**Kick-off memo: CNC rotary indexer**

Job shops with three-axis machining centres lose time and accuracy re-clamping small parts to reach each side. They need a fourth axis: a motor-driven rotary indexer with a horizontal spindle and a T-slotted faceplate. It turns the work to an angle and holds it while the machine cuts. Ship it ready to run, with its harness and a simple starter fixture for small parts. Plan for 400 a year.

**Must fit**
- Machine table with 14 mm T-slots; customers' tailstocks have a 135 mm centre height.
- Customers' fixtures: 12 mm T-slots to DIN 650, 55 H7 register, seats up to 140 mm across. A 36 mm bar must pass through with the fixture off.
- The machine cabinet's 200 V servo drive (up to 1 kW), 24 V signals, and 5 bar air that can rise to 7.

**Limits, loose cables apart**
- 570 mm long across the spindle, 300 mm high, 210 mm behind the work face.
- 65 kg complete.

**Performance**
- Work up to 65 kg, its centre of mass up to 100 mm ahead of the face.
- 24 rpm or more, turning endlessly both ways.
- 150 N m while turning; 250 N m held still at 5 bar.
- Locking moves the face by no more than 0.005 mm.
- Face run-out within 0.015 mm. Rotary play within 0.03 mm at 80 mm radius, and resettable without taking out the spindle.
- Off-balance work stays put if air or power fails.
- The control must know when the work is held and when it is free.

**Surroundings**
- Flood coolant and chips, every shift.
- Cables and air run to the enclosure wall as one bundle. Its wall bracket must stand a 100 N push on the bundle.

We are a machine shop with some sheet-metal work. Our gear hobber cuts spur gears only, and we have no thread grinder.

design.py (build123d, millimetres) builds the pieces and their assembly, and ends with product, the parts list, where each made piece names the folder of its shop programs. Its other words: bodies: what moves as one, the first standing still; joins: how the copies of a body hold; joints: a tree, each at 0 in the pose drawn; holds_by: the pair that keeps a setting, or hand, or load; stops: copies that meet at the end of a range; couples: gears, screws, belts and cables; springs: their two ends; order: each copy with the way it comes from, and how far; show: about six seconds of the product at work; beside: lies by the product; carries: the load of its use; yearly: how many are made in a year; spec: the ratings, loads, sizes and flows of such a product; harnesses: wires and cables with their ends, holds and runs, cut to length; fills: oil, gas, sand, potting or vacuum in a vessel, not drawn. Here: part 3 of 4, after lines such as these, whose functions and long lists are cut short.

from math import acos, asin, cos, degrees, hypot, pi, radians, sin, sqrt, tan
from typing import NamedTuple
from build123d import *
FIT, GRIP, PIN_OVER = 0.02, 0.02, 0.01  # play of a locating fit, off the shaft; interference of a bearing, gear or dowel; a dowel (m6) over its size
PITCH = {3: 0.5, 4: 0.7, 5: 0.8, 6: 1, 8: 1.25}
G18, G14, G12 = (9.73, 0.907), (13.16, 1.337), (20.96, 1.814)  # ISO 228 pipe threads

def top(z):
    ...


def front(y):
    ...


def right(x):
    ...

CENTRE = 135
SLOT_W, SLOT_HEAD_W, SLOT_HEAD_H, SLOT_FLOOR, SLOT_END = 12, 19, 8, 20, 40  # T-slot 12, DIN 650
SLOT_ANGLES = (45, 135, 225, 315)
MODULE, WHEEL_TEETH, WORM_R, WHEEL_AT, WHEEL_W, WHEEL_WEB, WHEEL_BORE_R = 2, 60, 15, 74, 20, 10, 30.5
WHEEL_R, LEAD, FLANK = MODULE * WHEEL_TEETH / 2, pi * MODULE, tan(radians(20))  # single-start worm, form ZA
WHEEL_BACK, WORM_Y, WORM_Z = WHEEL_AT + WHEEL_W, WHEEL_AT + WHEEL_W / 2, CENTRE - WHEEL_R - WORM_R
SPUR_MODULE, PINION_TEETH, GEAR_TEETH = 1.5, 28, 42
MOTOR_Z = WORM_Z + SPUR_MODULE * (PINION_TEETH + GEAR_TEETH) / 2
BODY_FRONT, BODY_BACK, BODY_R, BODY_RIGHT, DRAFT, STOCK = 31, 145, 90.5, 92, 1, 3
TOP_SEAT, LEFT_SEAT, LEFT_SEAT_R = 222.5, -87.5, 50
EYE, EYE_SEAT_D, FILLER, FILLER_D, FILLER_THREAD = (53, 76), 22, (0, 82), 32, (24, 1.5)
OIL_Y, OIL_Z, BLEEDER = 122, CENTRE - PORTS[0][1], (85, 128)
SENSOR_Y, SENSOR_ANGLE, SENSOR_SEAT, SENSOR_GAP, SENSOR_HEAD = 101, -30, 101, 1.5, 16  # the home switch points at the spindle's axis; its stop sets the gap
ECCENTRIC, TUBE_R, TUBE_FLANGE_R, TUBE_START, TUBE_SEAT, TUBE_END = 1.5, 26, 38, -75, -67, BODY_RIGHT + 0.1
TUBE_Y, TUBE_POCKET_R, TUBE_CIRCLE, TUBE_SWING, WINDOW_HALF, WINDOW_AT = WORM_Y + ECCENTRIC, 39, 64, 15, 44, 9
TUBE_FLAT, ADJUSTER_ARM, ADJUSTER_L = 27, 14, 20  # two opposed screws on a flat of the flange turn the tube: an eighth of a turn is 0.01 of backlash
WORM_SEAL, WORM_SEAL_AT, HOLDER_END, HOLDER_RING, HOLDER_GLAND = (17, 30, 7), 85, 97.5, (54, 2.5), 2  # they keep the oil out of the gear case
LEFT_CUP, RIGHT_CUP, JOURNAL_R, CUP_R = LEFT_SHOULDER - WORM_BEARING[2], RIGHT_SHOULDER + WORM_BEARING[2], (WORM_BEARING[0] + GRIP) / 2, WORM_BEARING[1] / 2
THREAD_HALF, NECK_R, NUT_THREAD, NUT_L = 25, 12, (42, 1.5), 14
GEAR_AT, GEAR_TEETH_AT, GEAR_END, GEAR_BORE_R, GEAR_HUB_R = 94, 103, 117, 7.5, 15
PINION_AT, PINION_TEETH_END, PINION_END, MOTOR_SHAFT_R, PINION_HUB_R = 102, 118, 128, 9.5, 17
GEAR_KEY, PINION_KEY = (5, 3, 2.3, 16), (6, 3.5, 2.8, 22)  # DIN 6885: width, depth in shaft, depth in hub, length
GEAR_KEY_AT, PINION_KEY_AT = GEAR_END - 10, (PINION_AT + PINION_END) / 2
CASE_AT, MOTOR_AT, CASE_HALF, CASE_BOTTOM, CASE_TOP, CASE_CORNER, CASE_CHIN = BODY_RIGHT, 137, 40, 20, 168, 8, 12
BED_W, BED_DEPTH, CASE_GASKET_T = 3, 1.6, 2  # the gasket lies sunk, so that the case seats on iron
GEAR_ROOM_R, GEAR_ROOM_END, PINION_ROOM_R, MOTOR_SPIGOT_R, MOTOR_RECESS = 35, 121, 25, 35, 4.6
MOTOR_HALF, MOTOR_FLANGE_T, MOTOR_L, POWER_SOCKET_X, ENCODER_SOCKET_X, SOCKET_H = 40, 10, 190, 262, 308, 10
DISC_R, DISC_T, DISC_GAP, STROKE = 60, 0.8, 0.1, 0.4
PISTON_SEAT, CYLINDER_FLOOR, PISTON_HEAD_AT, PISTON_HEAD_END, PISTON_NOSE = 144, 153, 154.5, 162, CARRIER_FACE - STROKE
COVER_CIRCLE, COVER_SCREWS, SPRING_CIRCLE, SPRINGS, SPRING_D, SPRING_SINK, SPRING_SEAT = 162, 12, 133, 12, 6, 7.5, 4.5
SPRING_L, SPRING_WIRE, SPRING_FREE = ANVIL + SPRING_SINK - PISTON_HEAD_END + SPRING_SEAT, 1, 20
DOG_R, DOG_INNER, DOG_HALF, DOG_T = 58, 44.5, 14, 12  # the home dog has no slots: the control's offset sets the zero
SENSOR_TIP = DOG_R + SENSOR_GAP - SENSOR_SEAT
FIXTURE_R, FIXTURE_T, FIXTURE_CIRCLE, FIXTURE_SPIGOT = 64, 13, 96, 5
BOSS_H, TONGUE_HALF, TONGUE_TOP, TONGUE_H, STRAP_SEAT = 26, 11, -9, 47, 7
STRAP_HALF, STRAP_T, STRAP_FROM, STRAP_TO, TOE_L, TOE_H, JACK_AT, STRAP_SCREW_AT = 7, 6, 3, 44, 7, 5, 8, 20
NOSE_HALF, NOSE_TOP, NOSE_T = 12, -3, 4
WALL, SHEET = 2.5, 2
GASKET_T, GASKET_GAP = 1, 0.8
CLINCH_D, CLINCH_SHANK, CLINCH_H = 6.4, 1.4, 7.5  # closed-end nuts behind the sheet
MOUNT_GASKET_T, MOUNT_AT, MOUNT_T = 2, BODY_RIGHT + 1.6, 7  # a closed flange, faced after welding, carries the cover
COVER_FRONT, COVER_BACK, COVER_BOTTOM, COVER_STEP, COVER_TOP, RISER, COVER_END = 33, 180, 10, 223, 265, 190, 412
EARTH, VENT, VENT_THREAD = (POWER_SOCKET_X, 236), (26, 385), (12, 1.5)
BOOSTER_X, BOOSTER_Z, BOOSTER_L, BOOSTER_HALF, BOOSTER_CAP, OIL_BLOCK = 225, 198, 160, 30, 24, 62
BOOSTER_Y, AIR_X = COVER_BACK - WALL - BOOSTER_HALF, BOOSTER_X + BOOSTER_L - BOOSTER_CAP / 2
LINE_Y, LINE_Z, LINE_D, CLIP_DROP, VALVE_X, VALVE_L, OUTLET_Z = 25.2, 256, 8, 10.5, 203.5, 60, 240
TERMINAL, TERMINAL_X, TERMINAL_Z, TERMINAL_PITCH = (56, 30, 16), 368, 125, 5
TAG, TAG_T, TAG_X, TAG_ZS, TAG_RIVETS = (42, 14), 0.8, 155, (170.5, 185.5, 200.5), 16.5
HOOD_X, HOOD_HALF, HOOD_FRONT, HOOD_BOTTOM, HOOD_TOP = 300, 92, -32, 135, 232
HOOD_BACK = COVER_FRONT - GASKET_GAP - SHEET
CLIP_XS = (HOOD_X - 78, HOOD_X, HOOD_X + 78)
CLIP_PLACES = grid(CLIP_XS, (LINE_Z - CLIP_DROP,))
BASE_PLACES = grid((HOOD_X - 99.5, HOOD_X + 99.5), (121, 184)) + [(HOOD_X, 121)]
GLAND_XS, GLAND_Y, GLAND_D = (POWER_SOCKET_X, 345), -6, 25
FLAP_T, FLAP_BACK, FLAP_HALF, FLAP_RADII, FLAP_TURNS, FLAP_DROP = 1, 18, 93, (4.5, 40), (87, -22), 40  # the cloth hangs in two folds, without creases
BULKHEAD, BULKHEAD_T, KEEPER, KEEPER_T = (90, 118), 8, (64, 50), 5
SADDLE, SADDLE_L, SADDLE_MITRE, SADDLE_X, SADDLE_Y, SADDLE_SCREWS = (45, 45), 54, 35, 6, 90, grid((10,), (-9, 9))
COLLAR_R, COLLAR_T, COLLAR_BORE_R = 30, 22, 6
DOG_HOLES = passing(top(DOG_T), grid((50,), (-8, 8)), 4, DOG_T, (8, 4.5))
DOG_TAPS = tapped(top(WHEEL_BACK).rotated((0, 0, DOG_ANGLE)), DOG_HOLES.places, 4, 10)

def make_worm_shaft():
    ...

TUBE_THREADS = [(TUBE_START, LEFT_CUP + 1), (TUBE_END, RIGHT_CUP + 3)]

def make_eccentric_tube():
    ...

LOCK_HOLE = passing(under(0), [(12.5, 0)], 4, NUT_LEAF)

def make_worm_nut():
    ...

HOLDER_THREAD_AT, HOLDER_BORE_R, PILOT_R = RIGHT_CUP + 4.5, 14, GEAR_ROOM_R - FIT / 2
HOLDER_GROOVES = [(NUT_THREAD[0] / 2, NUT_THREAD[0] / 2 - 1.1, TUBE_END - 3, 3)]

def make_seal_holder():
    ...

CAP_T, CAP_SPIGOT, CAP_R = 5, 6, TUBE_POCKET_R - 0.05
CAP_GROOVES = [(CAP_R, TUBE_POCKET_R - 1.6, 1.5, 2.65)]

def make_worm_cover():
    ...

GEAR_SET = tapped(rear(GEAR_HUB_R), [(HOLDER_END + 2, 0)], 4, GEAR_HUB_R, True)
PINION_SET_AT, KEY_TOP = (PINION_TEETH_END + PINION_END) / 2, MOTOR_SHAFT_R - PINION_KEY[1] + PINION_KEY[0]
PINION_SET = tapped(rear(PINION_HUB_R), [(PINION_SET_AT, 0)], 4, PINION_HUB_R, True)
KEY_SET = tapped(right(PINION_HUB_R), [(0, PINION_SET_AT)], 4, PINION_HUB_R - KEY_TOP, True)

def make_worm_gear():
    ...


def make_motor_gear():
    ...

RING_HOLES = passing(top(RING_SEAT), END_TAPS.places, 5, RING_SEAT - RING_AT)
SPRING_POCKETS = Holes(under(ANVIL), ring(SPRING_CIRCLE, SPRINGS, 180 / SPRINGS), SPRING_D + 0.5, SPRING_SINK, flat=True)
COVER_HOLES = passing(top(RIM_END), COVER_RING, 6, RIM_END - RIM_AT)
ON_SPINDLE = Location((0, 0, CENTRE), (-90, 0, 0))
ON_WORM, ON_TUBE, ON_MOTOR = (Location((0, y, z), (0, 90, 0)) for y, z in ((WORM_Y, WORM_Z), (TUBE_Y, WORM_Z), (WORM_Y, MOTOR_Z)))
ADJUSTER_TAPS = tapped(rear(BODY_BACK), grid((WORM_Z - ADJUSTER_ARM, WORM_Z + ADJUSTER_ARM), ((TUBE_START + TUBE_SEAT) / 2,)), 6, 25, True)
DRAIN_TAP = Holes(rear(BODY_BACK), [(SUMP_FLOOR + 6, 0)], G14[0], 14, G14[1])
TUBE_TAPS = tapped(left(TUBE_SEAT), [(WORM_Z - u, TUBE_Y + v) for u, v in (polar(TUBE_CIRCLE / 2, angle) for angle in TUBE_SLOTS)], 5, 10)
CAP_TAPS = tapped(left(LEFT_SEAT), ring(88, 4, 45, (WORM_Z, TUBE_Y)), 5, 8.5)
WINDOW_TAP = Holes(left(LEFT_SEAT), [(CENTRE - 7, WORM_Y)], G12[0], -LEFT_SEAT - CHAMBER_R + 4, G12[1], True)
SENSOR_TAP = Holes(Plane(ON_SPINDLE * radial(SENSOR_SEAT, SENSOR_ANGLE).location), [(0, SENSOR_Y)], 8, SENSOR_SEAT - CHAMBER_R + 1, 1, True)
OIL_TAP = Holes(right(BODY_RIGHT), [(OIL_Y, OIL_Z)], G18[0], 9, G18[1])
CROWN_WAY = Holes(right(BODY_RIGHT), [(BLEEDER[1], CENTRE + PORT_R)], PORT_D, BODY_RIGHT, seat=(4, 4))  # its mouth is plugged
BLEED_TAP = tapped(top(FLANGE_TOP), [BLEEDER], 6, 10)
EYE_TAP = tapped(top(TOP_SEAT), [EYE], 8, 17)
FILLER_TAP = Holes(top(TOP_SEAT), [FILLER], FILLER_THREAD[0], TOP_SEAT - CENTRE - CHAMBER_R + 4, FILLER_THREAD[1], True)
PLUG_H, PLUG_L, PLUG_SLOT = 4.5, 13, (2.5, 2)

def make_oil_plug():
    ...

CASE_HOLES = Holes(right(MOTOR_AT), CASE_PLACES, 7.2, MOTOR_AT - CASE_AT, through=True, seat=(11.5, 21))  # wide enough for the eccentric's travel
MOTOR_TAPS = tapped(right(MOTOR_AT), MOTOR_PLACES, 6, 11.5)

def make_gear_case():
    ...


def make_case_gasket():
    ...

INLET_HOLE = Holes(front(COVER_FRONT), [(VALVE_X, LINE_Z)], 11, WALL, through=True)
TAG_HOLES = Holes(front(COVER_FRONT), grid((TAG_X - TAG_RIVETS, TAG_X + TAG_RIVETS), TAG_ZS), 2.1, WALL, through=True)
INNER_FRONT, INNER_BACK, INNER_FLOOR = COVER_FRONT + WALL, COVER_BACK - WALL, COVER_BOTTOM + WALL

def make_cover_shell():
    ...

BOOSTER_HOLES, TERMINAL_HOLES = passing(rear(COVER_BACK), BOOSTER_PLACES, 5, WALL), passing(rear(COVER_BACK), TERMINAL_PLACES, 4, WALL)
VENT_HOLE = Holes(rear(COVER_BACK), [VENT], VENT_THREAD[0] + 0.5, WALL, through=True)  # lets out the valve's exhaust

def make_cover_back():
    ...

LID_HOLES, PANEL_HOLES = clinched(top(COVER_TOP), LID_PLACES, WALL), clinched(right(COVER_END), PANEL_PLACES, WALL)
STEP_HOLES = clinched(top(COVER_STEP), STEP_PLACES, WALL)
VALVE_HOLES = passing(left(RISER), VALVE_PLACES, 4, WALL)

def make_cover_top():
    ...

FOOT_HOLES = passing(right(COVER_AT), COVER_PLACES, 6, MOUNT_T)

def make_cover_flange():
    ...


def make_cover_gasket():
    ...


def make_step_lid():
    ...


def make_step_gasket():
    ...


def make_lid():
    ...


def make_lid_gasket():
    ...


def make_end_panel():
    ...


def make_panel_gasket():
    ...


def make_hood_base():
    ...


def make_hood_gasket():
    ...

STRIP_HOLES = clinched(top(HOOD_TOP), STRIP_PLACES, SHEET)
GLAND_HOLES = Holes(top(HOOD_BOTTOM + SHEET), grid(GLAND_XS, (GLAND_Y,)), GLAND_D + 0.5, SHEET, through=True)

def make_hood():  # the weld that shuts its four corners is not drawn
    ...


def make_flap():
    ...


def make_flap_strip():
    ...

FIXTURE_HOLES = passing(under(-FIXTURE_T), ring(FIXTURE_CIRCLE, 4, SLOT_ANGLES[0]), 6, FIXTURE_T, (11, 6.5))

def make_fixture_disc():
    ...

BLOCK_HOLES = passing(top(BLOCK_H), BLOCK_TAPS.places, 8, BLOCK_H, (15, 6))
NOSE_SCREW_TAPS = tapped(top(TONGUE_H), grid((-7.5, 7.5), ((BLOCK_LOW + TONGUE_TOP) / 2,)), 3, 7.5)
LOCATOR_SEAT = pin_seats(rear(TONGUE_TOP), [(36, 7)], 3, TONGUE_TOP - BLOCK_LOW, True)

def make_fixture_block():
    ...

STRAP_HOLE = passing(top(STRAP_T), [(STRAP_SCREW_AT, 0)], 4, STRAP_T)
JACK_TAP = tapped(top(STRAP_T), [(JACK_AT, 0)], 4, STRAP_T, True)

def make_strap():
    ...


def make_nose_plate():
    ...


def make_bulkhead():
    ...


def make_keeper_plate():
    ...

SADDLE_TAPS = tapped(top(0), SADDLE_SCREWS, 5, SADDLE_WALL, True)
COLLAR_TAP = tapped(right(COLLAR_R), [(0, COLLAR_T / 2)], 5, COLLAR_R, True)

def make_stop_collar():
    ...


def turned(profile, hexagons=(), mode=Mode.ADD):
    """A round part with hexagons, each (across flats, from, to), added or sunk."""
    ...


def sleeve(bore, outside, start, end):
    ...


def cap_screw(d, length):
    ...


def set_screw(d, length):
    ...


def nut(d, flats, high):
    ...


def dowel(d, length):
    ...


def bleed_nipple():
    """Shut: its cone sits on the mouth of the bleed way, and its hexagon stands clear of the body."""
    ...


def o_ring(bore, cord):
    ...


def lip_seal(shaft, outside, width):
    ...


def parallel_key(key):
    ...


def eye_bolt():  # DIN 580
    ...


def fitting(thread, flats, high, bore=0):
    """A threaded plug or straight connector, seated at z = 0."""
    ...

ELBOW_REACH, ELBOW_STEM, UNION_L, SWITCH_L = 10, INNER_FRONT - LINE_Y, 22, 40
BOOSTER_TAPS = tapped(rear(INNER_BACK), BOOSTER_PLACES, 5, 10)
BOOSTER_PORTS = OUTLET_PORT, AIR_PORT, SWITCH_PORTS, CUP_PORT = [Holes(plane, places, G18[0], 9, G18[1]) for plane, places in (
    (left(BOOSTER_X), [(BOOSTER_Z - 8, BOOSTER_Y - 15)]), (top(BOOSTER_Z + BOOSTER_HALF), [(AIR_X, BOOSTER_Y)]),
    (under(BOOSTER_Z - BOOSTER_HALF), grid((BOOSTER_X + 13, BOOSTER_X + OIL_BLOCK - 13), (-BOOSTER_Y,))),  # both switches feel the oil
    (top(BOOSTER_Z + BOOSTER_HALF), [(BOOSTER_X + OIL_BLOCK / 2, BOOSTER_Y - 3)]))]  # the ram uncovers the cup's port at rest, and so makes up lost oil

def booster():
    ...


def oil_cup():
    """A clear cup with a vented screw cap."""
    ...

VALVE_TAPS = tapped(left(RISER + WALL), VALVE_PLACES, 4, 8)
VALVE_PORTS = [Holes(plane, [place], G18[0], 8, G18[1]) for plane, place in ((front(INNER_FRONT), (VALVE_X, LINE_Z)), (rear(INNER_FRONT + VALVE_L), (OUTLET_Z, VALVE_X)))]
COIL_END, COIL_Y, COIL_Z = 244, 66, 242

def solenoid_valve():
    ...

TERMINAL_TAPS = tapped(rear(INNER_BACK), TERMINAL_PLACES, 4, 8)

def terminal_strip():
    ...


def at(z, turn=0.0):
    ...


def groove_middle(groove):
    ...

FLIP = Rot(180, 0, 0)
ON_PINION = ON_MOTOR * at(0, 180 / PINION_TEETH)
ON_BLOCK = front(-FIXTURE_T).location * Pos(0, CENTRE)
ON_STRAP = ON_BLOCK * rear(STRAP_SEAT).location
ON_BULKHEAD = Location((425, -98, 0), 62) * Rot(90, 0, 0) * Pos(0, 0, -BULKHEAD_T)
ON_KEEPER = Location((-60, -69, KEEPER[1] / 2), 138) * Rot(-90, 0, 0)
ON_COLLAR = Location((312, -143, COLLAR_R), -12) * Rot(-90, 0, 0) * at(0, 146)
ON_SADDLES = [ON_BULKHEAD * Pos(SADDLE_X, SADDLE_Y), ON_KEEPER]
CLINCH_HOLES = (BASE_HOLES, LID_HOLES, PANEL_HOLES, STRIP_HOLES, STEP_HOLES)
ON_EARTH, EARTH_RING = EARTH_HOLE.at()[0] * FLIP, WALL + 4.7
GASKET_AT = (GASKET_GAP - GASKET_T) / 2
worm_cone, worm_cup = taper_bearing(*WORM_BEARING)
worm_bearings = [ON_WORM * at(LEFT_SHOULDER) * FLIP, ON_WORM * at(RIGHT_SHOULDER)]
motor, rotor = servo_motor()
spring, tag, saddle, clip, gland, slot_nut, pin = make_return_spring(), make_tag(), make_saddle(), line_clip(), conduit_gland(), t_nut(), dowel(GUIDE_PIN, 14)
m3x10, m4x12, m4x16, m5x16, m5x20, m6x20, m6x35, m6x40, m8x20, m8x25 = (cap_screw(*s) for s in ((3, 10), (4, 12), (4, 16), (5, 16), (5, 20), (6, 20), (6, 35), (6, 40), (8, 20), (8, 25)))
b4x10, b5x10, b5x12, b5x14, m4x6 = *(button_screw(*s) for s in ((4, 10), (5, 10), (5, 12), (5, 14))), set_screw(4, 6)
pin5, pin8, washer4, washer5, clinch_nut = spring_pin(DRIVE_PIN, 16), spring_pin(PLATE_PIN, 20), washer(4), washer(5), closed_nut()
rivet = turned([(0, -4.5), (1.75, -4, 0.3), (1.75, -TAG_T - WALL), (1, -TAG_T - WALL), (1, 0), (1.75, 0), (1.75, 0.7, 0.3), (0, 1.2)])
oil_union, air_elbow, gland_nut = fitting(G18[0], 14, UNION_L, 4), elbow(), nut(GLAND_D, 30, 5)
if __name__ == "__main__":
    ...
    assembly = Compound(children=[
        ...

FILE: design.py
        *[ON_SPINDLE * p * m4x16 for p in DOG_TAPS.at(DOG_T - DOG_HOLES.seat[1])],  # Dog screw
        *[ON_SPINDLE * p * m5x20 for p in RING_HOLES.at()],  # Ring screw
        *[ON_SPINDLE * p * m6x40 for p in COVER_HOLES.at()],  # Rear cover screw
        ON_WORM * make_worm_shaft(),  # Worm shaft
        ON_TUBE * make_eccentric_tube(),  # Eccentric tube
        ON_WORM * at(LEFT_CUP - NUT_L) * make_worm_nut(),  # Worm nut
        ON_WORM * at(LEFT_CUP - NUT_L) * LOCK_HOLE.at()[0] * cap_screw(4, 10),  # Nut lock screw
        *[p * set_screw(6, ADJUSTER_L) for p in ADJUSTER_TAPS.at(TUBE_Y + TUBE_FLAT + ADJUSTER_L - BODY_BACK)],  # Adjusting screw
        *[p * set_screw(6, 8) for p in ADJUSTER_TAPS.at(TUBE_Y + TUBE_FLAT + ADJUSTER_L + 8 - BODY_BACK)],  # Adjuster lock screw
        ON_WORM * make_seal_holder(),  # Seal holder
        ON_WORM * at(WORM_SEAL_AT + WORM_SEAL[2]) * FLIP * lip_seal(*WORM_SEAL),  # Worm seal
        ON_TUBE * at(TUBE_END - HOLDER_GLAND / 2) * o_ring(*HOLDER_RING),  # Holder O-ring
        *[p * worm_cone for p in worm_bearings],  # Worm bearing cone
        *[p * worm_cup for p in worm_bearings],  # Worm bearing cup
        *[p * washer5 for p in TUBE_TAPS.at(TUBE_SEAT - TUBE_START)],  # Tube washer
        *[p * m5x16 for p in TUBE_TAPS.at(TUBE_SEAT - TUBE_START + 1)],  # Tube screw
        ON_TUBE * at(LEFT_SEAT) * make_worm_cover(),  # Worm cover
        ON_TUBE * at(LEFT_SEAT) * groove_middle(CAP_GROOVES[0]) * o_ring(74, 2),  # Worm cover O-ring
        *[p * b5x12 for p in CAP_TAPS.at(CAP_T)],  # Worm cover screw
        ON_WORM * make_worm_gear(),  # Worm gear
        ON_WORM * right(GEAR_BORE_R - GEAR_KEY[1]).location * Pos(0, GEAR_KEY_AT) * parallel_key(GEAR_KEY),  # Worm key
        ON_WORM * GEAR_SET.at(GEAR_BORE_R + 6 - GEAR_HUB_R)[0] * m4x6,  # Gear set screw-1
        ON_PINION * make_motor_gear(),  # Motor gear
        ON_PINION * right(MOTOR_SHAFT_R - PINION_KEY[1]).location * Pos(0, PINION_KEY_AT) * parallel_key(PINION_KEY),  # Motor key
        ON_PINION * PINION_SET.at(MOTOR_SHAFT_R + 6 - PINION_HUB_R)[0] * m4x6,  # Gear set screw-2
        ON_PINION * KEY_SET.at(KEY_TOP + 6 - PINION_HUB_R)[0] * m4x6,  # Gear set screw-3
        make_gear_case(),  # Gear case
        right(CASE_AT + (BED_DEPTH - CASE_GASKET_T) / 2) * make_case_gasket(),  # Case gasket
        *[p * m6x35 for p in CASE_HOLES.at(-CASE_HOLES.seat[1])],  # Case screw
        ON_MOTOR * motor,  # Servo motor
        ON_PINION * rotor,  # Motor shaft
        ON_MOTOR * at(MOTOR_AT - (3 + MOTOR_RECESS) / 2) * o_ring(66, 2),  # Motor O-ring
        *[p * m6x20 for p in MOTOR_TAPS.at(MOTOR_FLANGE_T)],  # Motor screw
        FILLER_TAP.at(1.5)[0] * Rot(0, 0, -35) * make_oil_plug(),  # Oil plug
        FILLER_TAP.at()[0] * turned(sleeve(24.2, 30, 0, 1.5)),  # Plug washer
        EYE_TAP.at()[0] * eye_bolt(),  # Eye bolt
        WINDOW_TAP.at()[0] * fitting(G12[0], 26, 8),  # Oil window
        DRAIN_TAP.at(-0.5)[0] * turned(sleeve(0, G14[0], -10, 0), [(6, -6, 0)], Mode.SUBTRACT),  # Drain plug
        BLEED_TAP.at()[0] * bleed_nipple(),  # Bleed nipple
        CROWN_WAY.at()[0] * turned(sleeve(0, CROWN_WAY.seat[0] + PIN_OVER, -CROWN_WAY.seat[1], 0)),  # Way plug
        SENSOR_TAP.at()[0] * turned([(0, SENSOR_TIP), (4, SENSOR_TIP), (4, 0), (6, 0), (6, SENSOR_HEAD), (0, SENSOR_HEAD)], [(13, SENSOR_HEAD - 5, SENSOR_HEAD)]),  # Home switch
        *[p * oil_union for p in OIL_TAP.at() + OUTLET_PORT.at()],  # Oil union
        make_cover_shell(),  # Cover shell
        make_cover_top(),  # Cover top
        make_cover_back(),  # Cover back
        right(MOUNT_AT) * make_cover_flange(),  # Cover flange
        right((BODY_RIGHT + MOUNT_AT - MOUNT_GASKET_T) / 2) * make_cover_gasket(),  # Cover gasket
        *[p * m6x20 for p in FOOT_HOLES.at()],  # Cover screw
        *[p * clinch_nut for h in CLINCH_HOLES for p in h.at(-h.depth)],  # Clinch nut
        ON_EARTH * turned([(0, 0), (2.5, 0), (2.5, 16, 0.6), (0, 16)]),  # Earth stud
        *[ON_EARTH * at(z) * nut(5, 8, 4.7) for z in (WALL, EARTH_RING + 1)],  # Earth nut
        VENT_HOLE.at()[0] * fitting(VENT_THREAD[0], 17, 8, 6),  # Vent plug
        VENT_HOLE.at(-WALL - 4)[0] * nut(VENT_THREAD[0], 17, 4),  # Vent nut
        top(COVER_TOP + GASKET_AT) * make_lid_gasket(),  # Lid gasket
        top(COVER_TOP + GASKET_GAP) * make_lid(),  # Lid
        *[p * b5x10 for p in LID_HOLES.at(GASKET_GAP + SHEET)],  # Lid screw
        top(COVER_STEP + GASKET_AT) * make_step_gasket(),  # Step gasket
        top(COVER_STEP + GASKET_GAP) * make_step_lid(),  # Step lid
        *[p * b5x10 for p in STEP_HOLES.at(GASKET_GAP + SHEET)],  # Step screw
        right(COVER_END + GASKET_AT) * make_panel_gasket(),  # Panel gasket
        right(COVER_END + GASKET_GAP) * make_end_panel(),  # End panel
        *[p * b5x10 for p in PANEL_HOLES.at(GASKET_GAP + SHEET)],  # Panel screw
        *[front(COVER_FRONT) * Pos(TAG_X, z) * tag for z in TAG_ZS],  # Tag
        *[p * rivet for p in TAG_HOLES.at(TAG_T)],  # Tag rivet
        booster(),  # Booster
        *[p * washer5 for p in BOOSTER_HOLES.at()],  # Booster washer
        *[p * b5x12 for p in BOOSTER_HOLES.at(1)],  # Booster screw
        SWITCH_PORTS.at()[0] * fitting(G18[0], 22, SWITCH_L),  # Pressure switch
        SWITCH_PORTS.at()[1] * fitting(G18[0], 22, SWITCH_L),  # Unclamp switch
        CUP_PORT.at()[0] * oil_cup(),  # Oil cup
        terminal_strip(),  # Terminal strip
        *[p * washer4 for p in TERMINAL_HOLES.at()],  # Terminal washer
        *[p * b4x10 for p in TERMINAL_HOLES.at(0.8)],  # Terminal screw
        solenoid_valve(),  # Solenoid valve
        *[p * washer4 for p in VALVE_HOLES.at()],  # Valve washer
        *[p * b4x10 for p in VALVE_HOLES.at(0.8)],  # Valve screw
        INLET_HOLE.at(0.8)[0] * o_ring(10, 2),  # Inlet O-ring
        *[h.at()[0] * Rot(0, 0, turn) * air_elbow for h, turn in ((VALVE_PORTS[0], 0), (VALVE_PORTS[1], 90), (AIR_PORT, 180))],  # Air elbow
        front(COVER_FRONT - GASKET_AT) * make_hood_gasket(),  # Hood gasket
        front(COVER_FRONT - GASKET_GAP) * make_hood_base(),  # Hood base
        make_hood(),  # Hood
        *[front(HOOD_BACK) * Pos(p) * clip for p in CLIP_PLACES],  # Line clip
        *[front(HOOD_BACK - 1) * Pos(p) * b5x10 for p in CLIP_PLACES],  # Clip screw
        *[front(HOOD_BACK) * Pos(p) * b5x10 for p in BASE_PLACES],  # Hood screw
        *[p * FLIP * gland for p in GLAND_HOLES.at(-SHEET)],  # Conduit gland
        *[p * gland_nut for p in GLAND_HOLES.at()],  # Gland nut
        make_flap(),  # Flap
        top(HOOD_TOP + FLAP_T) * make_flap_strip(),  # Flap strip
        *[p * b5x10 for p in STRIP_HOLES.at(FLAP_T + SHEET)],  # Strip screw
        ON_SPINDLE * make_fixture_disc(),  # Fixture disc
        *[ON_SPINDLE * at(SLOT_FLOOR - SLOT_HEAD_H, a) * Pos(FIXTURE_CIRCLE / 2, 0) * slot_nut for a in SLOT_ANGLES],  # T-nut
        *[ON_SPINDLE * p * cap_screw(6, 25) for p in FIXTURE_HOLES.at(-FIXTURE_HOLES.seat[1])],  # Fixture screw
        ON_BLOCK * make_fixture_block(),  # Fixture block
        *[ON_BLOCK * p * m8x20 for p in BLOCK_HOLES.at(-BLOCK_HOLES.seat[1])],  # Block screw
        ON_STRAP * make_strap(),  # Strap
        ON_STRAP * STRAP_HOLE.at()[0] * cap_screw(4, 16),  # Strap screw
        ON_STRAP * JACK_TAP.at(12 - STRAP_T)[0] * m4x12,  # Jack screw
        ON_STRAP * JACK_TAP.at()[0] * nut(4, 7, 2.2),  # Jack nut
        ON_BLOCK * at(TONGUE_H) * make_nose_plate(),  # Nose plate
        *[ON_BLOCK * p * m3x10 for p in NOSE_SCREW_TAPS.at(NOSE_T)],  # Nose screw
        ON_BLOCK * LOCATOR_SEAT.at(-LOCATOR_SEAT.depth)[0] * dowel(3, 10),  # Locating pin
        ON_BULKHEAD * make_bulkhead(),  # Bulkhead
        ON_KEEPER * make_keeper_plate(),  # Keeper plate
        *[p * saddle for p in ON_SADDLES],  # Saddle
        *[ON_SADDLES[0] * p * b5x14 for p in SADDLE_TAPS.at(BULKHEAD_T)],  # Bulkhead screw
        *[ON_SADDLES[1] * p * b5x10 for p in SADDLE_TAPS.at(KEEPER_T)],  # Keeper screw
        ON_COLLAR * make_stop_collar(),  # Stop collar
        ON_COLLAR * COLLAR_TAP.at(COLLAR_BORE_R + 35 - COLLAR_R)[0] * cap_screw(5, 35),  # Collar screw
    ])


def copies(name, count):
    return [f"{name}-{k}" for k in range(1, count + 1)]


def put(names, way, travel=40, **more):
    return {"put": [n if n[-1].isdigit() or n[0] == "@" else f"{n}-1" for n in ([names] if isinstance(names, str) else names)], "from": list(way), "travel": travel, **more}


def made(name, material, finish, **more):
    return {name: {"folder": name.lower().replace(" ", "_"), "material": material, "finish": finish, **more}}


def bought(name, kind, finish, material, **more):
    return {name: {"bought": kind, "finish": finish, "material": material, **more}}


def thread(size, start, end, male=True):
    return [{"male": male, "d": size[0], "pitch": size[1], "from": list(start), "to": list(end)}]


def stud(size, length):
    return thread(size, (0, 0, 0), (0, 0, -length))


def sockets(*sets):
    return [t for h in sets for a, b in zip(h.at(), h.at(-h.depth)) for t in thread((h.d, h.pitch), a.position, b.position, False)]


def way(place, direction):
    return tuple((place * Pos(direction)).position - place.position)


PAINT, STEEL, DARK, BLACK, SEALANT, RUBBER = "#c9ccbb paint", "steel", "blackened steel", "black rubber", "#9a6444 rubber", "rubber NBR"
MILD, C45, ALLOY, NITRIDED, IRON = "mild steel S235", "steel C45", "alloy steel 42CrMo4", "nitriding steel 31CrMoV9", "cast iron GJL-300"
STRIP_STEEL, BEARING_STEEL = "stainless spring steel 301", "bearing steel 100Cr6"
UP, DOWN, LEFT, RIGHT, FRONT, REAR = (0, 0, 1), (0, 0, -1), (-1, 0, 0), (1, 0, 0), (0, -1, 0), (0, 1, 0)
SPINDLE_AT, WORM_AT, MOTOR_AXIS_AT = [0, WORM_Y, CENTRE], [0, WORM_Y, WORM_Z], [MOTOR_AT, WORM_Y, MOTOR_Z]
RATIO = WHEEL_TEETH * GEAR_TEETH / PINION_TEETH
MOTOR = "AC servo motor with encoder, thermistor and shaft seal, 80 mm flange, 200 V 1000 W, 4 N m, 2500 rpm, with spring-set holding brake 24 V 2 N m, at most 190 mm long"
# Cap screws are class 12.9. Screws that stay put go in with threadlocker, and pipe threads, the adjusters' lock screws and the rear cover's register with sealant
FASTENERS = {"Faceplate screw": "ISO4762 M8x25", "Wheel screw": "ISO4762 M5x20", "Dog screw": "ISO4762 M4x16", "Ring screw": "ISO4762 M5x20", "Rear cover screw": "ISO4762 M6x40",
          "Nut lock screw": "ISO4762 M4x10", "Tube screw": "ISO4762 M5x16", "Worm cover screw": "ISO7380 M5x12", "Gear set screw": "ISO4026 M4x6", "Case screw": "ISO4762 M6x35",
          "Motor screw": "ISO4762 M6x20", "Cover screw": "ISO4762 M6x20", "Lid screw": "ISO7380 M5x10", "Panel screw": "ISO7380 M5x10", "Booster screw": "ISO7380 M5x12",
          "Valve screw": "ISO7380 M4x10", "Terminal screw": "ISO7380 M4x10", "Clip screw": "ISO7380 M5x10", "Hood screw": "ISO7380 M5x10", "Strip screw": "ISO7380 M5x10", "Fixture screw": "ISO4762 M6x25",
          "Block screw": "ISO4762 M8x20", "Strap screw": "ISO4762 M4x16", "Jack screw": "ISO4762 M4x12", "Jack nut": "ISO4035 M4", "Nose screw": "ISO4762 M3x10",
          "Bulkhead screw": "ISO7380 M5x14", "Keeper screw": "ISO7380 M5x10", "Collar screw": "ISO4762 M5x35", "Tag rivet": "RIVET 2x3.3",
          "Adjusting screw": "ISO4026 M6x20", "Adjuster lock screw": "ISO4026 M6x8", "Step screw": "ISO7380 M5x10",
          "Tube washer": "ISO7089 M5", "Booster washer": "NYLON M5", "Terminal washer": "NYLON M4", "Valve washer": "NYLON M4", "Earth stud": "STUD M5x16", "Earth nut": "ISO4032 M5"}
DOWELS, SPRING_PINS = {"Guide pin": "4x14", "Locating pin": "3x10"}, {"Faceplate pin": "8x20", "Wheel pin": "5x16", "Disc pin": "5x16"}
O_RINGS = {"Piston O-ring": "144.4x3.1", "Tail O-ring": "109.4x3.1", "Port O-ring": "5x1.5", "Carrier O-ring": "124.4x3.1", "Inlet O-ring": "10x2", "Worm cover O-ring": "74x2",
           "Holder O-ring": "54x2.5", "Motor O-ring": "66x2"}
BEARINGS = {"Front bearing": "32916 80x110x20", "Rear bearing": "32912 P6X 60x85x17", "Worm bearing": "30203 17x40x13.25"}
TURNING = ["Faceplate-1", "Spindle-1", "Worm wheel-1", "Home dog-1", "Brake disc-1", "Compression ring-1", "Front bearing cone-1", "Rear bearing cone-1", "Fixture disc-1",
           "Fixture block-1", "Strap-1", "Strap screw-1", "Jack screw-1", "Jack nut-1", "Nose plate-1", "Locating pin-1", *copies("Faceplate screw", 4), *copies("Wheel screw", 8),
           *copies("Dog screw", 2), *copies("Ring screw", 8), *copies("T-nut", 4), *copies("Fixture screw", 4), *copies("Block screw", 2), *copies("Nose screw", 2),
           "Bearing shim-1", "Disc spacer-1", *copies("Faceplate pin", 2), *copies("Wheel pin", 4), *copies("Disc pin", 4)]
nut_names = iter(copies("Clinch nut", sum(len(h.places) for h in CLINCH_HOLES)))
BASE_NUTS, LID_NUTS, PANEL_NUTS, STRIP_NUTS, STEP_NUTS = ([next(nut_names) for _ in h.places] for h in CLINCH_HOLES)


def end(on, by, place, out, **more):
    return {"on": on, "by": by, "at": list(place), "out": list(out), **more}


def hold(by, place, along):
    return {"by": by, "at": list(place), "along": list(along)}


def cable(kind, d, start, finish, cores):
    return {"kind": kind, "d": d, "from": start, "to": finish, "cores": [[net, str(k), str(k), colour, amps] for k, (net, colour, amps) in enumerate(cores, 1)]}


def conduit(*via, cover="conduit 17"):
    return {"via": list(via), "cover": cover}


def terminals(first, count, row):
    x = TERMINAL_X + TERMINAL_PITCH * (first + (count - 1) / 2 - len(CONTROL_CORES) / 2 + 0.5)
    return end("Terminal strip-1", "ferrule", (x, INNER_BACK - TERMINAL[2], TERMINAL_Z + row * 7), FRONT, row=RIGHT, pitch=TERMINAL_PITCH)


def lead(name, place, out, first, count, *run):
    """A unit's own lead, to its terminals."""
    return {"name": f"{name} lead", "after": "Cover screw-7", "ends": {"unit": end(f"{name}-1", "lead", place, out), "strip": terminals(first, count, 1)},
            "runs": [["unit", *run, "strip"]], "cables": [cable(f"{count}x0.25 cable", 4, "unit", "strip", CONTROL_CORES[first:first + count])]}


def hose(name, kind, after, a, b, length):
    return {"name": name, "after": after, "ends": {"a": a, "b": b}, "runs": [["a", length, "b"]], "cables": [{"kind": kind, "d": LINE_D, "from": "a", "to": "b"}]}


AIR_HOSE, SOCKET_Z = "black PU air hose", MOTOR_Z + MOTOR_HALF + SOCKET_H
CONTROL_CORES = [("24V free", "violet", 0.02), ("UNCLAMPED", "pink", 0.02), ("24V clamp", "red", 0.02), ("CLAMPED", "grey", 0.02), ("24V home", "brown", 0.02), ("0V home", "green", 0.02),
                 ("HOME", "black", 0.02), ("SOL", "white", 0.1), ("0V valve", "blue", 0.1)]  # the control cuts only on CLAMPED, and indexes only on UNCLAMPED
# The machining centre's cabinet fuses motor and 24 V, limits the motor's torque, trips on its thermistor and opens its brake only to turn the table
MACHINE_HARNESS = {  # power, earth, feedback and air
    "name": "Machine harness",
    "after": "@keeper",
    "ends": {
        "motor": end("Servo motor-1", "M17 6", (POWER_SOCKET_X, WORM_Y, SOCKET_Z), UP, exit=FRONT, fitted_in_place=True),
        "encoder": end("Servo motor-1", "M12 8", (ENCODER_SOCKET_X, WORM_Y, SOCKET_Z), UP, exit=FRONT, fitted_in_place=True),
        "strip": terminals(0, len(CONTROL_CORES), -1),
        "earth": end("Earth nut-1", "ring M5", (ON_EARTH * at(EARTH_RING)).position, DOWN, row=REAR),
        "inlet": end("Air elbow-1", "fitting", (VALVE_X + ELBOW_REACH, LINE_Y, LINE_Z), RIGHT),
        "drive": {"by": "open", "at": [150, 285, 150], "out": [-0.25, -0.7, 0.7]},
        "control": {"by": "open", "at": [195, 275, 145], "out": [-0.15, -0.7, 0.7]},
        "air": {"by": "open", "at": [222, 262, 150], "out": [-0.3, -0.65, 0.7]},
    },
    "holds": {
        **{f"gland{k}": hold(f"Conduit gland-{k}", (x, GLAND_Y, HOOD_BOTTOM - 14), DOWN) for k, x in enumerate(GLAND_XS, 1)},
        "join": {"at": [350, -18, 66], "along": [0.1, -0.55, -0.8]},  # the air hose enters the conduit
        **{f"clip{k}": hold(f"Line clip-{k}", (x, LINE_Y, LINE_Z), RIGHT) for k, x in enumerate(CLIP_XS, 1)},
        **{name: hold(f"Saddle-{k + 1}", (ON_SADDLES[k] * Pos(SADDLE_L - 14, 0, -SADDLE[1] / 2)).position, way(ON_SADDLES[k], RIGHT)) for k, name in enumerate(("bulkhead", "keeper"))},
    },

    "runs": [
        ["motor", 120, "gland1"], ["earth", 135, [POWER_SOCKET_X - 12, 10, 185], "gland1"], ["encoder", 125, "gland2"], ["strip", 220, [355, 50, 175], "gland2"],
        ["inlet", 8.5, "clip1", 78, "clip2", 78, "clip3", 241, [402, 23, 248], [411, 22, 219], [404, 21, 164], [394, 16, 120], "join"],
        conduit("gland1", 408, [200, -38, 25], [86, -50, 13], [-17, -50, 16], "keeper"),
        conduit("gland2", 58, "join"), conduit("join", 516, [385, -55, 28], [339, -84, 13], [171, -104, 13], [120, -106, 13], [37, -92, 13], [-31, -64, 20], "keeper"),
        conduit("keeper", 1230, [-126, 10, 30], [-150, 100, 20], [-110, 230, 20], [50, 330, 20], [280, 360, 25], [405, 315, 45], [449, 226, 60], [462, 115, 75], "bulkhead", cover="grey conduit 26"),
        conduit("bulkhead", 722, [351, -86, 113], [267, -79, 128], [191, -58, 172], [136, -2, 234], [131, 85, 260], [137, 185, 240], "drive"),
        conduit("bulkhead", 755, [346, -102, 79], [260, -92, 99], [173, -70, 147], [135, -5, 203], [154, 75, 250], [172, 185, 238], "control"),
        ["bulkhead", 700, [361, -98, 97], [271, -89, 113], [196, -64, 150], [160, 5, 209], [178, 80, 238], [185, 180, 233], "air"],
    ],
    "wires": [["PE", "earth.1", "drive.7", "1.5 mm2 green-yellow"]],
    "cables": [
        cable("6x0.75 screened motor cable", 8.2, "motor", "drive", [("U", "brown", 4.4), ("V", "black", 4.4), ("W", "grey", 4.4), ("PE", "green-yellow", 0),
                                                                     ("24V brake", "red", 0.5), ("0V brake", "blue", 0.5)]),
        cable("8x0.25 screened cable", 6.8, "encoder", "control", [("5V", "red", 0.2), ("0V", "black", 0.2), ("SD+", "green", 0.02), ("SD-", "yellow", 0.02), ("RQ+", "grey", 0.02), ("RQ-", "pink", 0.02),
                                                                   ("TH+", "white", 0.01), ("TH-", "brown", 0.01)]),
        {**(control := cable("9x0.25 cable", 6.4, "strip", "control", CONTROL_CORES)), "cores": [[net, a, str(int(b) + 8), *rest] for net, a, b, *rest in control["cores"]]},
        {"kind": AIR_HOSE, "d": LINE_D, "from": "inlet", "to": "air"},
    ],
}
HARNESSES = [
    MACHINE_HARNESS,
    lead("Solenoid valve", (COIL_END, COIL_Y, COIL_Z), RIGHT, 7, 2, 235, [330, 75, 205]),
    lead("Pressure switch", SWITCH_PORTS.at(SWITCH_L)[0].position, DOWN, 2, 2, 180, [290, 138, 85]),
    lead("Unclamp switch", SWITCH_PORTS.at(SWITCH_L)[1].position, DOWN, 0, 2, 120, [305, 138, 100]),
    lead("Home switch", SENSOR_TAP.at(SENSOR_HEAD)[0].position, SENSOR_TAP.plane.z_dir, 4, 3, 325, [200, 106, 168], [330, 106, 160]),
    hose("Valve hose", AIR_HOSE, "@cover", end("Air elbow-2", "fitting", (VALVE_X + ELBOW_REACH, INNER_FRONT + VALVE_L + ELBOW_STEM, OUTLET_Z), RIGHT),
         end("Air elbow-3", "fitting", (AIR_X - ELBOW_REACH, BOOSTER_Y, BOOSTER_Z + BOOSTER_HALF + ELBOW_STEM), LEFT), 160),
    hose("Oil hose", "black hydraulic hose DN4, 100 bar", "Cover screw-7", end("Oil union-2", "fitting", OUTLET_PORT.at(UNION_L)[0].position, LEFT),
         end("Oil union-1", "fitting", (BODY_RIGHT + UNION_L, OIL_Y, OIL_Z), RIGHT), 95),
]

product = {
    "name": "CNC rotary indexer",
    "yearly": 400,
    "pieces": {
        **made("Body", IRON, PAINT, inside="cast iron", threads=sockets(FILLER_TAP, DRAIN_TAP, WINDOW_TAP, SENSOR_TAP, OIL_TAP)),
        **made("Faceplate", C45, STEEL), **made("Spindle", ALLOY, STEEL), **made("Worm wheel", "bronze CuAl10", "bronze"),
        **made("Home dog", C45, DARK), **made("Bearing carrier", C45, STEEL), **made("Brake disc", STRIP_STEEL, "stainless steel"), **made("Bearing shim", C45, STEEL),
        **made("Spring disc", STRIP_STEEL, "stainless steel"), **made("Disc spacer", C45, STEEL),
        **made("Compression ring", C45, STEEL), **made("Piston", C45, STEEL), **made("Rear cover", C45, STEEL), **made("Return spring", "spring steel", STEEL),
        **made("Worm shaft", NITRIDED, STEEL), **made("Worm gear", NITRIDED, STEEL), **made("Motor gear", NITRIDED, STEEL),
        **made("Eccentric tube", "ductile iron", "cast iron", threads=[t for a, b in TUBE_THREADS for t in thread(NUT_THREAD, (0, -ECCENTRIC, a), (0, -ECCENTRIC, b), False)]),
        **made("Seal holder", C45, STEEL, threads=thread(NUT_THREAD, (0, 0, HOLDER_THREAD_AT), (0, 0, HOLDER_GROOVES[0][2]))),
        **made("Worm nut", C45, DARK, threads=thread(NUT_THREAD, (0, 0, 0), (0, 0, NUT_L - 2))),
        **made("Worm cover", C45, PAINT), **made("Gear case", "ductile iron", "cast iron"), **made("Case gasket", RUBBER, SEALANT),
        **made("Oil plug", C45, "zinc steel", threads=thread(FILLER_THREAD, (0, 0, -3), (0, 0, -PLUG_L))),
        **made("Cover shell", MILD, PAINT), **made("Cover top", MILD, PAINT), **made("Cover back", MILD, PAINT), **made("Lid", MILD, PAINT), **made("End panel", MILD, PAINT),
        **made("Cover flange", MILD, PAINT), **made("Step lid", MILD, PAINT), **made("Step gasket", RUBBER, SEALANT),
        **made("Hood base", MILD, PAINT), **made("Hood", MILD, PAINT), **made("Lid gasket", RUBBER, SEALANT), **made("Panel gasket", RUBBER, SEALANT),
        **made("Hood gasket", RUBBER, SEALANT), **made("Cover gasket", RUBBER, SEALANT), **made("Flap", "fabric", "#4a4c56 fabric"), **made("Flap strip", MILD, "#dcddd6 paint"), **made("Tag", "aluminium 5052-H32", "aluminium"),
        **made("Fixture disc", C45, STEEL), **made("Fixture block", C45, STEEL), **made("Strap", ALLOY, STEEL), **made("Nose plate", MILD, "zinc steel"),
        **made("Bulkhead", MILD, DARK), **made("Keeper plate", MILD, "#8f8d7c paint"), **made("Saddle", MILD, "#8f8d7c paint"), **made("Stop collar", C45, "#c8322a paint"),
        **{name: {"bought": size, **({"finish": "zinc steel"} if "7380" in size else {})} for name, size in FASTENERS.items()},
        **{name: {"bought": f"hardened dowel pin ISO 8734 {size}", "finish": STEEL, "material": BEARING_STEEL} for name, size in DOWELS.items()},
        **{name: {"bought": f"heavy coiled spring pin ISO 8748 {size}", "finish": DARK, "material": "spring steel"} for name, size in SPRING_PINS.items()},
        **{name: {"bought": f"ORING {size}", "material": RUBBER} for name, size in O_RINGS.items()},
        **{f"{name} {part}": {"bought": f"tapered roller bearing {size}", "finish": STEEL, "material": BEARING_STEEL} for name, size in BEARINGS.items() for part in ("cone", "cup")},
        **bought("Front seal", "shaft lip seal NBR 100x120x8", BLACK, RUBBER), **bought("Inner seal", "shaft lip seal NBR 60x75x8", BLACK, RUBBER),
        **bought("Rear seal", "shaft lip seal NBR 70x85x8", BLACK, RUBBER), **bought("Worm seal", "shaft lip seal NBR 17x30x7", BLACK, RUBBER),
        **bought("V-ring", "V-ring face seal NBR VL-130", BLACK, RUBBER), **bought("Way plug", "expander sealing plug 4 mm, 350 bar", "zinc steel", C45),
        **bought("Worm key", "parallel key DIN 6885 A 5x5x16", STEEL, C45), **bought("Motor key", "parallel key DIN 6885 A 6x6x22", STEEL, C45),
        **bought("Servo motor", MOTOR, "black paint", "aluminium", grams=4200), **bought("Motor shaft", MOTOR, STEEL, C45),
        **bought("Plug washer", "copper sealing washer 24x30x1.5", "copper", "copper"),
        **bought("Eye bolt", "lifting eye bolt DIN 580 M8, 140 kg", "zinc steel", MILD, threads=stud((8, PITCH[8]), 13)),
        **bought("Oil window", "oil sight glass G1/2", "brass", "brass", threads=stud(G12, 7)),
        **bought("Drain plug", "socket pipe plug 1/4", DARK, C45, threads=stud(G14, 10)),
        **bought("Bleed nipple", "bleed nipple M6 with cone seat and dust cap", "#b0402e plastic", C45, threads=thread((6, 1), (0, 0, 2), (0, 0, -8))),
        **bought("Home switch", "inductive proximity switch M8x1, flush, 4 mm, 24 V, with sealing stop collar and lead", "nickel", "brass", grams=30, threads=stud((8, 1), -SENSOR_TIP - 4)),
        **bought("Oil union", "hydraulic hose union G1/8, 100 bar", "zinc steel", C45, threads=stud(G18, 7)),
        **bought("Booster", "air-over-oil booster 8:1, 9 cm3, spring return, 5 bar air to 40 bar oil", "aluminium", "aluminium", grams=1500, threads=sockets(BOOSTER_TAPS, *BOOSTER_PORTS)),
        **bought("Pressure switch", "oil pressure switch G1/8, opens below 35 bar, closes again by 39 bar, bears 300 bar, 24 V, with lead", "zinc steel", C45, grams=70, threads=stud(G18, 7)),
        **bought("Unclamp switch", "oil pressure switch G1/8, closes below 0.3 bar, bears 300 bar, 24 V, with lead", "zinc steel", C45, grams=70, threads=stud(G18, 7)),
        **bought("Oil cup", "make-up oil reservoir G1/8, 20 cm3, with vented filler cap", "clear", "PA6", threads=stud(G18, 7)),
        **bought("Solenoid valve", "3/2 solenoid valve G1/8 with silencer, 24 V 2 W, with lead", "black plastic", "aluminium", grams=140, threads=sockets(VALVE_TAPS, *VALVE_PORTS)),
        **bought("Air elbow", "push-in swivel elbow G1/8 for 8 mm hose", "black plastic", "brass", grams=14, threads=stud(G18, 6)),
        **bought("Terminal strip", "9-way spring terminal strip with threaded brass inserts", "grey plastic", "PA6", threads=sockets(TERMINAL_TAPS)),
        **bought("Clinch nut", "closed-end self-clinching nut M5", "zinc steel", C45, threads=thread((5, PITCH[5]), (0, 0, CLINCH_SHANK), (0, 0, 1.2 - CLINCH_H), False)),
        **bought("Vent plug", "sintered vent plug M12x1.5 with sealing ring", "brass", "brass", threads=stud(VENT_THREAD, 7)),
        **bought("Vent nut", "lock nut M12x1.5", "nickel", "brass", threads=thread(VENT_THREAD, (0, 0, 0), (0, 0, 4), False)),
        **bought("Line clip", "P-clip 8 mm", "zinc steel", "steel DC01"),
        **bought("Conduit gland", "conduit gland M25x1.5 with sealing ring and two-hole cable grip", "black plastic", "PA6", threads=stud((GLAND_D, 1.5), 9)),
        **bought("Gland nut", "gland lock nut M25x1.5", "nickel", "brass", threads=thread((GLAND_D, 1.5), (0, 0, 0), (0, 0, 5), False)),
        **bought("T-nut", "T-slot nut DIN 508, slot 12, M6", DARK, C45, threads=thread((6, 1), (0, 0, -7), (0, 0, 7), False)),
    },
    "bodies": {
        "frame": ["Body-1"],
        "table": TURNING,
        "worm": ["Worm shaft-1", "Worm gear-1", "Worm key-1", "Gear set screw-1", *copies("Worm bearing cone", 2)],
        "rotor": ["Motor shaft-1", "Motor gear-1", "Motor key-1", "Gear set screw-2", "Gear set screw-3"],
        "piston": ["Piston-1", "Piston O-ring-1", "Tail O-ring-1"],
    },
    "joins": [
        ["Cover top-1", "Cover shell-1", "weld"], ["Cover back-1", "Cover shell-1", "weld"], ["Cover back-1", "Cover top-1", "weld"], ["Hood-1", "Hood base-1", "weld"],  # TIG seams, coolant-tight
        *[["Cover flange-1", sheet, "weld"] for sheet in ("Cover shell-1", "Cover top-1", "Cover back-1")],
        ["Worm gear-1", "Worm shaft-1", "press"], ["Worm seal-1", "Seal holder-1", "press"], ["Way plug-1", "Body-1", "press"],
        ["Front bearing cup-1", "Body-1", "press"], ["Rear bearing cup-1", "Bearing carrier-1", "press"], ["Front bearing cone-1", "Spindle-1", "press"],
        ["Front seal-1", "Body-1", "press"], ["Inner seal-1", "Bearing carrier-1", "press"], ["Rear seal-1", "Rear cover-1", "press"], ["Locating pin-1", "Fixture block-1", "press"],
        *[[cone, "Worm shaft-1", "press"] for cone in copies("Worm bearing cone", 2)],
        *[[name, sheet, "press"] for sheet, names in (("Cover shell-1", BASE_NUTS + ["Earth stud-1"]), ("Cover top-1", LID_NUTS + PANEL_NUTS + STEP_NUTS), ("Hood-1", STRIP_NUTS)) for name in names],
        *[[pin, "Spindle-1", "press"] for pin in copies("Faceplate pin", 2) + copies("Wheel pin", 4) + copies("Disc pin", 4)],
        *[[pin, "Rear cover-1", "press"] for pin in copies("Guide pin", 2)],
    ],
    # What is set with a key and then locked has no joint: the tube (15 degrees each way, for backlash), the gear case that follows it, and the fixture's strap
    "joints": [
        {"name": "motor", "type": "hinge", "on": "frame", "moves": "rotor", "at": MOTOR_AXIS_AT, "axis": RIGHT},
        {"name": "worm", "type": "hinge", "on": "frame", "moves": "worm", "at": WORM_AT, "axis": RIGHT},
        {"name": "table", "type": "hinge", "on": "frame", "moves": "table", "at": SPINDLE_AT, "axis": REAR},
        {"name": "clamp", "type": "slide", "on": "frame", "moves": "piston", "at": [0, PISTON_HEAD_AT, CENTRE], "axis": REAR, "range": [0, STROKE], "holds_by": "load"},
    ],
    "couples": [
        {"follows": "worm", "drive": "motor", "ratio": -PINION_TEETH / GEAR_TEETH, "between": ["Worm gear-1", "Motor gear-1"]},
        {"follows": "table", "drive": "worm", "ratio": 1 / WHEEL_TEETH, "between": ["Worm wheel-1", "Worm shaft-1"]},
    ],
    # Past its stroke the piston flexes the spring disc on to the brake disc, and both on to the rear cover, by DISC_GAP each
    "stops": [{"joint": "clamp", "at": 0, "between": ["Piston-1", "Bearing carrier-1"]}, {"joint": "clamp", "at": STROKE, "between": ["Piston-1", "Spring disc-1"]}],
    "springs": [{"copy": name, "from": ["frame", list((ON_SPINDLE * a).position)], "to": ["piston", list((ON_SPINDLE * b).position)]}
                for name, a, b in zip(copies("Return spring", SPRINGS), SPRING_POCKETS.at(-SPRING_SINK), SPRING_POCKETS.at(SPRING_L - SPRING_SINK))],
    "harnesses": HARNESSES,
    # Cones and cups are listed in pairs, where a fitter puts each on its own seat first; the sheets are painted before tags and units go on
    # Wheel and faceplate are trued to 0.005 within the play of their seats, screwed tight, and only then pinned
    "order": [
        {"put": ["Body-1"]}, put("Way plug", RIGHT), put("Oil window", LEFT), put("Drain plug", REAR), put("Bleed nipple", UP), put("Eye bolt", UP),
        put("Eccentric tube", LEFT, 220), put(copies("Tube washer", 4), LEFT), put(copies("Tube screw", 4), LEFT),
        put(["Front bearing cone", "Front bearing cup"], FRONT, 70), put("Front seal", FRONT, 50), put("Spindle", FRONT, 170),
        {"group": "wheel", "steps": [{"put": ["Worm wheel-1"]}, put("Home dog", REAR), put(copies("Dog screw", 2), REAR)]},
        put("@wheel", REAR, 100), put(copies("Wheel screw", 8), REAR, 110), put(copies("Wheel pin", 4), REAR, 110), put(copies("Port O-ring", 2), REAR),
        {"group": "carrier", "steps": [{"put": ["Bearing carrier-1"]}, put("Inner seal", FRONT), put("Carrier O-ring", FRONT)]},
        put("@carrier", REAR, 60), put(["Rear bearing cone", "Rear bearing cup"], REAR, 50), put("Disc spacer", REAR),
        {"group": "piston", "steps": [{"put": ["Piston-1"]}, put("Piston O-ring", REAR), put("Tail O-ring", FRONT)]},
        put("@piston", REAR), put("Spring disc", REAR), put("Bearing shim", REAR), put("Brake disc", REAR), put("Compression ring", REAR),
        put(copies("Disc pin", 4), REAR), put(copies("Ring screw", 8), REAR), put(copies("Return spring", SPRINGS), REAR),
        {"group": "anvil", "steps": [{"put": ["Rear cover-1"]}, put(copies("Guide pin", 2), FRONT), put("Rear seal", REAR)]},
        put("@anvil", REAR), put(copies("Rear cover screw", COVER_SCREWS), REAR, 50),
        put("Worm shaft", LEFT, 220, lead=LEAD, at=WORM_AT), put(["Worm bearing cone-2", "Worm bearing cup-2"], RIGHT, 60), put("Holder O-ring", RIGHT),
        {"group": "holder", "steps": [{"put": ["Seal holder-1"]}, put("Worm seal", RIGHT)]},
        put("@holder", RIGHT, 50), put(["Worm bearing cone-1", "Worm bearing cup-1"], LEFT, 50), put("Worm nut", LEFT), put("Nut lock screw", LEFT),
        put(copies("Adjusting screw", 2), REAR, 80), put(copies("Adjuster lock screw", 2), REAR, 60),
        {"group": "worm cap", "steps": [{"put": ["Worm cover-1"]}, put("Worm cover O-ring", RIGHT)]},
        put("@worm cap", LEFT), put(copies("Worm cover screw", 4), LEFT),
        put("Home switch", SENSOR_TAP.plane.z_dir, 70), put("Oil union", RIGHT),
        put("Worm key", DOWN, 10), put("Worm gear", RIGHT), put("Gear set screw", REAR, 15),
        put("Case gasket", RIGHT), put("Gear case", RIGHT), put(copies("Case screw", 4), RIGHT, 70), put("Motor O-ring", RIGHT),
        {"group": "motor", "steps": [
            {"put": ["Servo motor-1", "Motor shaft-1"]}, put("Motor key", way(ON_PINION, RIGHT), 10), put("Motor gear", LEFT),
            put("Gear set screw-3", way(ON_PINION, RIGHT), 15), put("Gear set screw-2", way(ON_PINION, REAR), 15)]},
        put("@motor", RIGHT, 50), put(copies("Motor screw", 4), RIGHT, 200),
        {"group": "cover", "steps": [
            {"put": ["Cover shell-1"]}, put(BASE_NUTS, REAR, 10), put("Earth stud", FRONT, 20),
            {"group": "cover top", "steps": [{"put": ["Cover top-1"]}, put(LID_NUTS + STEP_NUTS, DOWN, 10), put(PANEL_NUTS, LEFT, 10)]},
            put("@cover top", REAR, 160), put("Cover back", REAR), put("Cover flange", LEFT), put(copies("Tag", 3), FRONT), put(copies("Tag rivet", 6), FRONT),
            put("Vent plug", REAR), {"put": ["Vent nut-1"], "path": [[0, -40, 0], [0, 0, 40], [80, 0, 0]]}, put("Earth nut-1", REAR, 20), put("Earth nut-2", REAR, 20),
            {"group": "valve", "steps": [{"put": ["Solenoid valve-1"]}, put("Air elbow-2", REAR)]},
            {"put": ["@valve"], "path": [[0, 0, -35], [0, 30, 0], [230, 0, 0]]}, put(copies("Valve washer", 2), LEFT), put(copies("Valve screw", 2), LEFT),
            {"group": "booster", "steps": [{"put": ["Booster-1"]}, put("Oil union-2", LEFT), put("Air elbow-3", UP), put("Oil cup", UP), put("Pressure switch", DOWN), put("Unclamp switch", DOWN)]},
            {"put": ["@booster"], "path": [[0, -30, 0], [0, 0, -30], [230, 0, 0]]}, put(copies("Booster washer", 4), REAR), put(copies("Booster screw", 4), REAR),
            {"put": ["Terminal strip-1"], "path": [[0, -30, 0], [90, 0, 0]]}, put(copies("Terminal washer", 2), REAR), put(copies("Terminal screw", 2), REAR)]},
        put("Cover gasket", RIGHT, 260), put("@cover", RIGHT, 260), {"put": copies("Cover screw", 4), "path": [[50, 0, 0], [0, 15, 0], [0, 0, 70]]},
        put("Cover screw-5", RIGHT, 340), {"put": ["Cover screw-6", "Cover screw-7"], "path": [[255, 0, 0], [0, 22, 28], [100, 0, 0]]},
        {"group": "hood", "steps": [{"put": ["Hood-1"]}, put(STRIP_NUTS, DOWN, 10), put("Hood base", REAR), put(copies("Conduit gland", 2), DOWN), put(copies("Gland nut", 2), UP, 15)]},
        put("Hood gasket", FRONT), put("@hood", FRONT), put(copies("Hood screw", 5), FRONT), put("Inlet O-ring", FRONT), put("Air elbow", FRONT), put(copies("Line clip", 3), FRONT), put(copies("Clip screw", 3), FRONT),
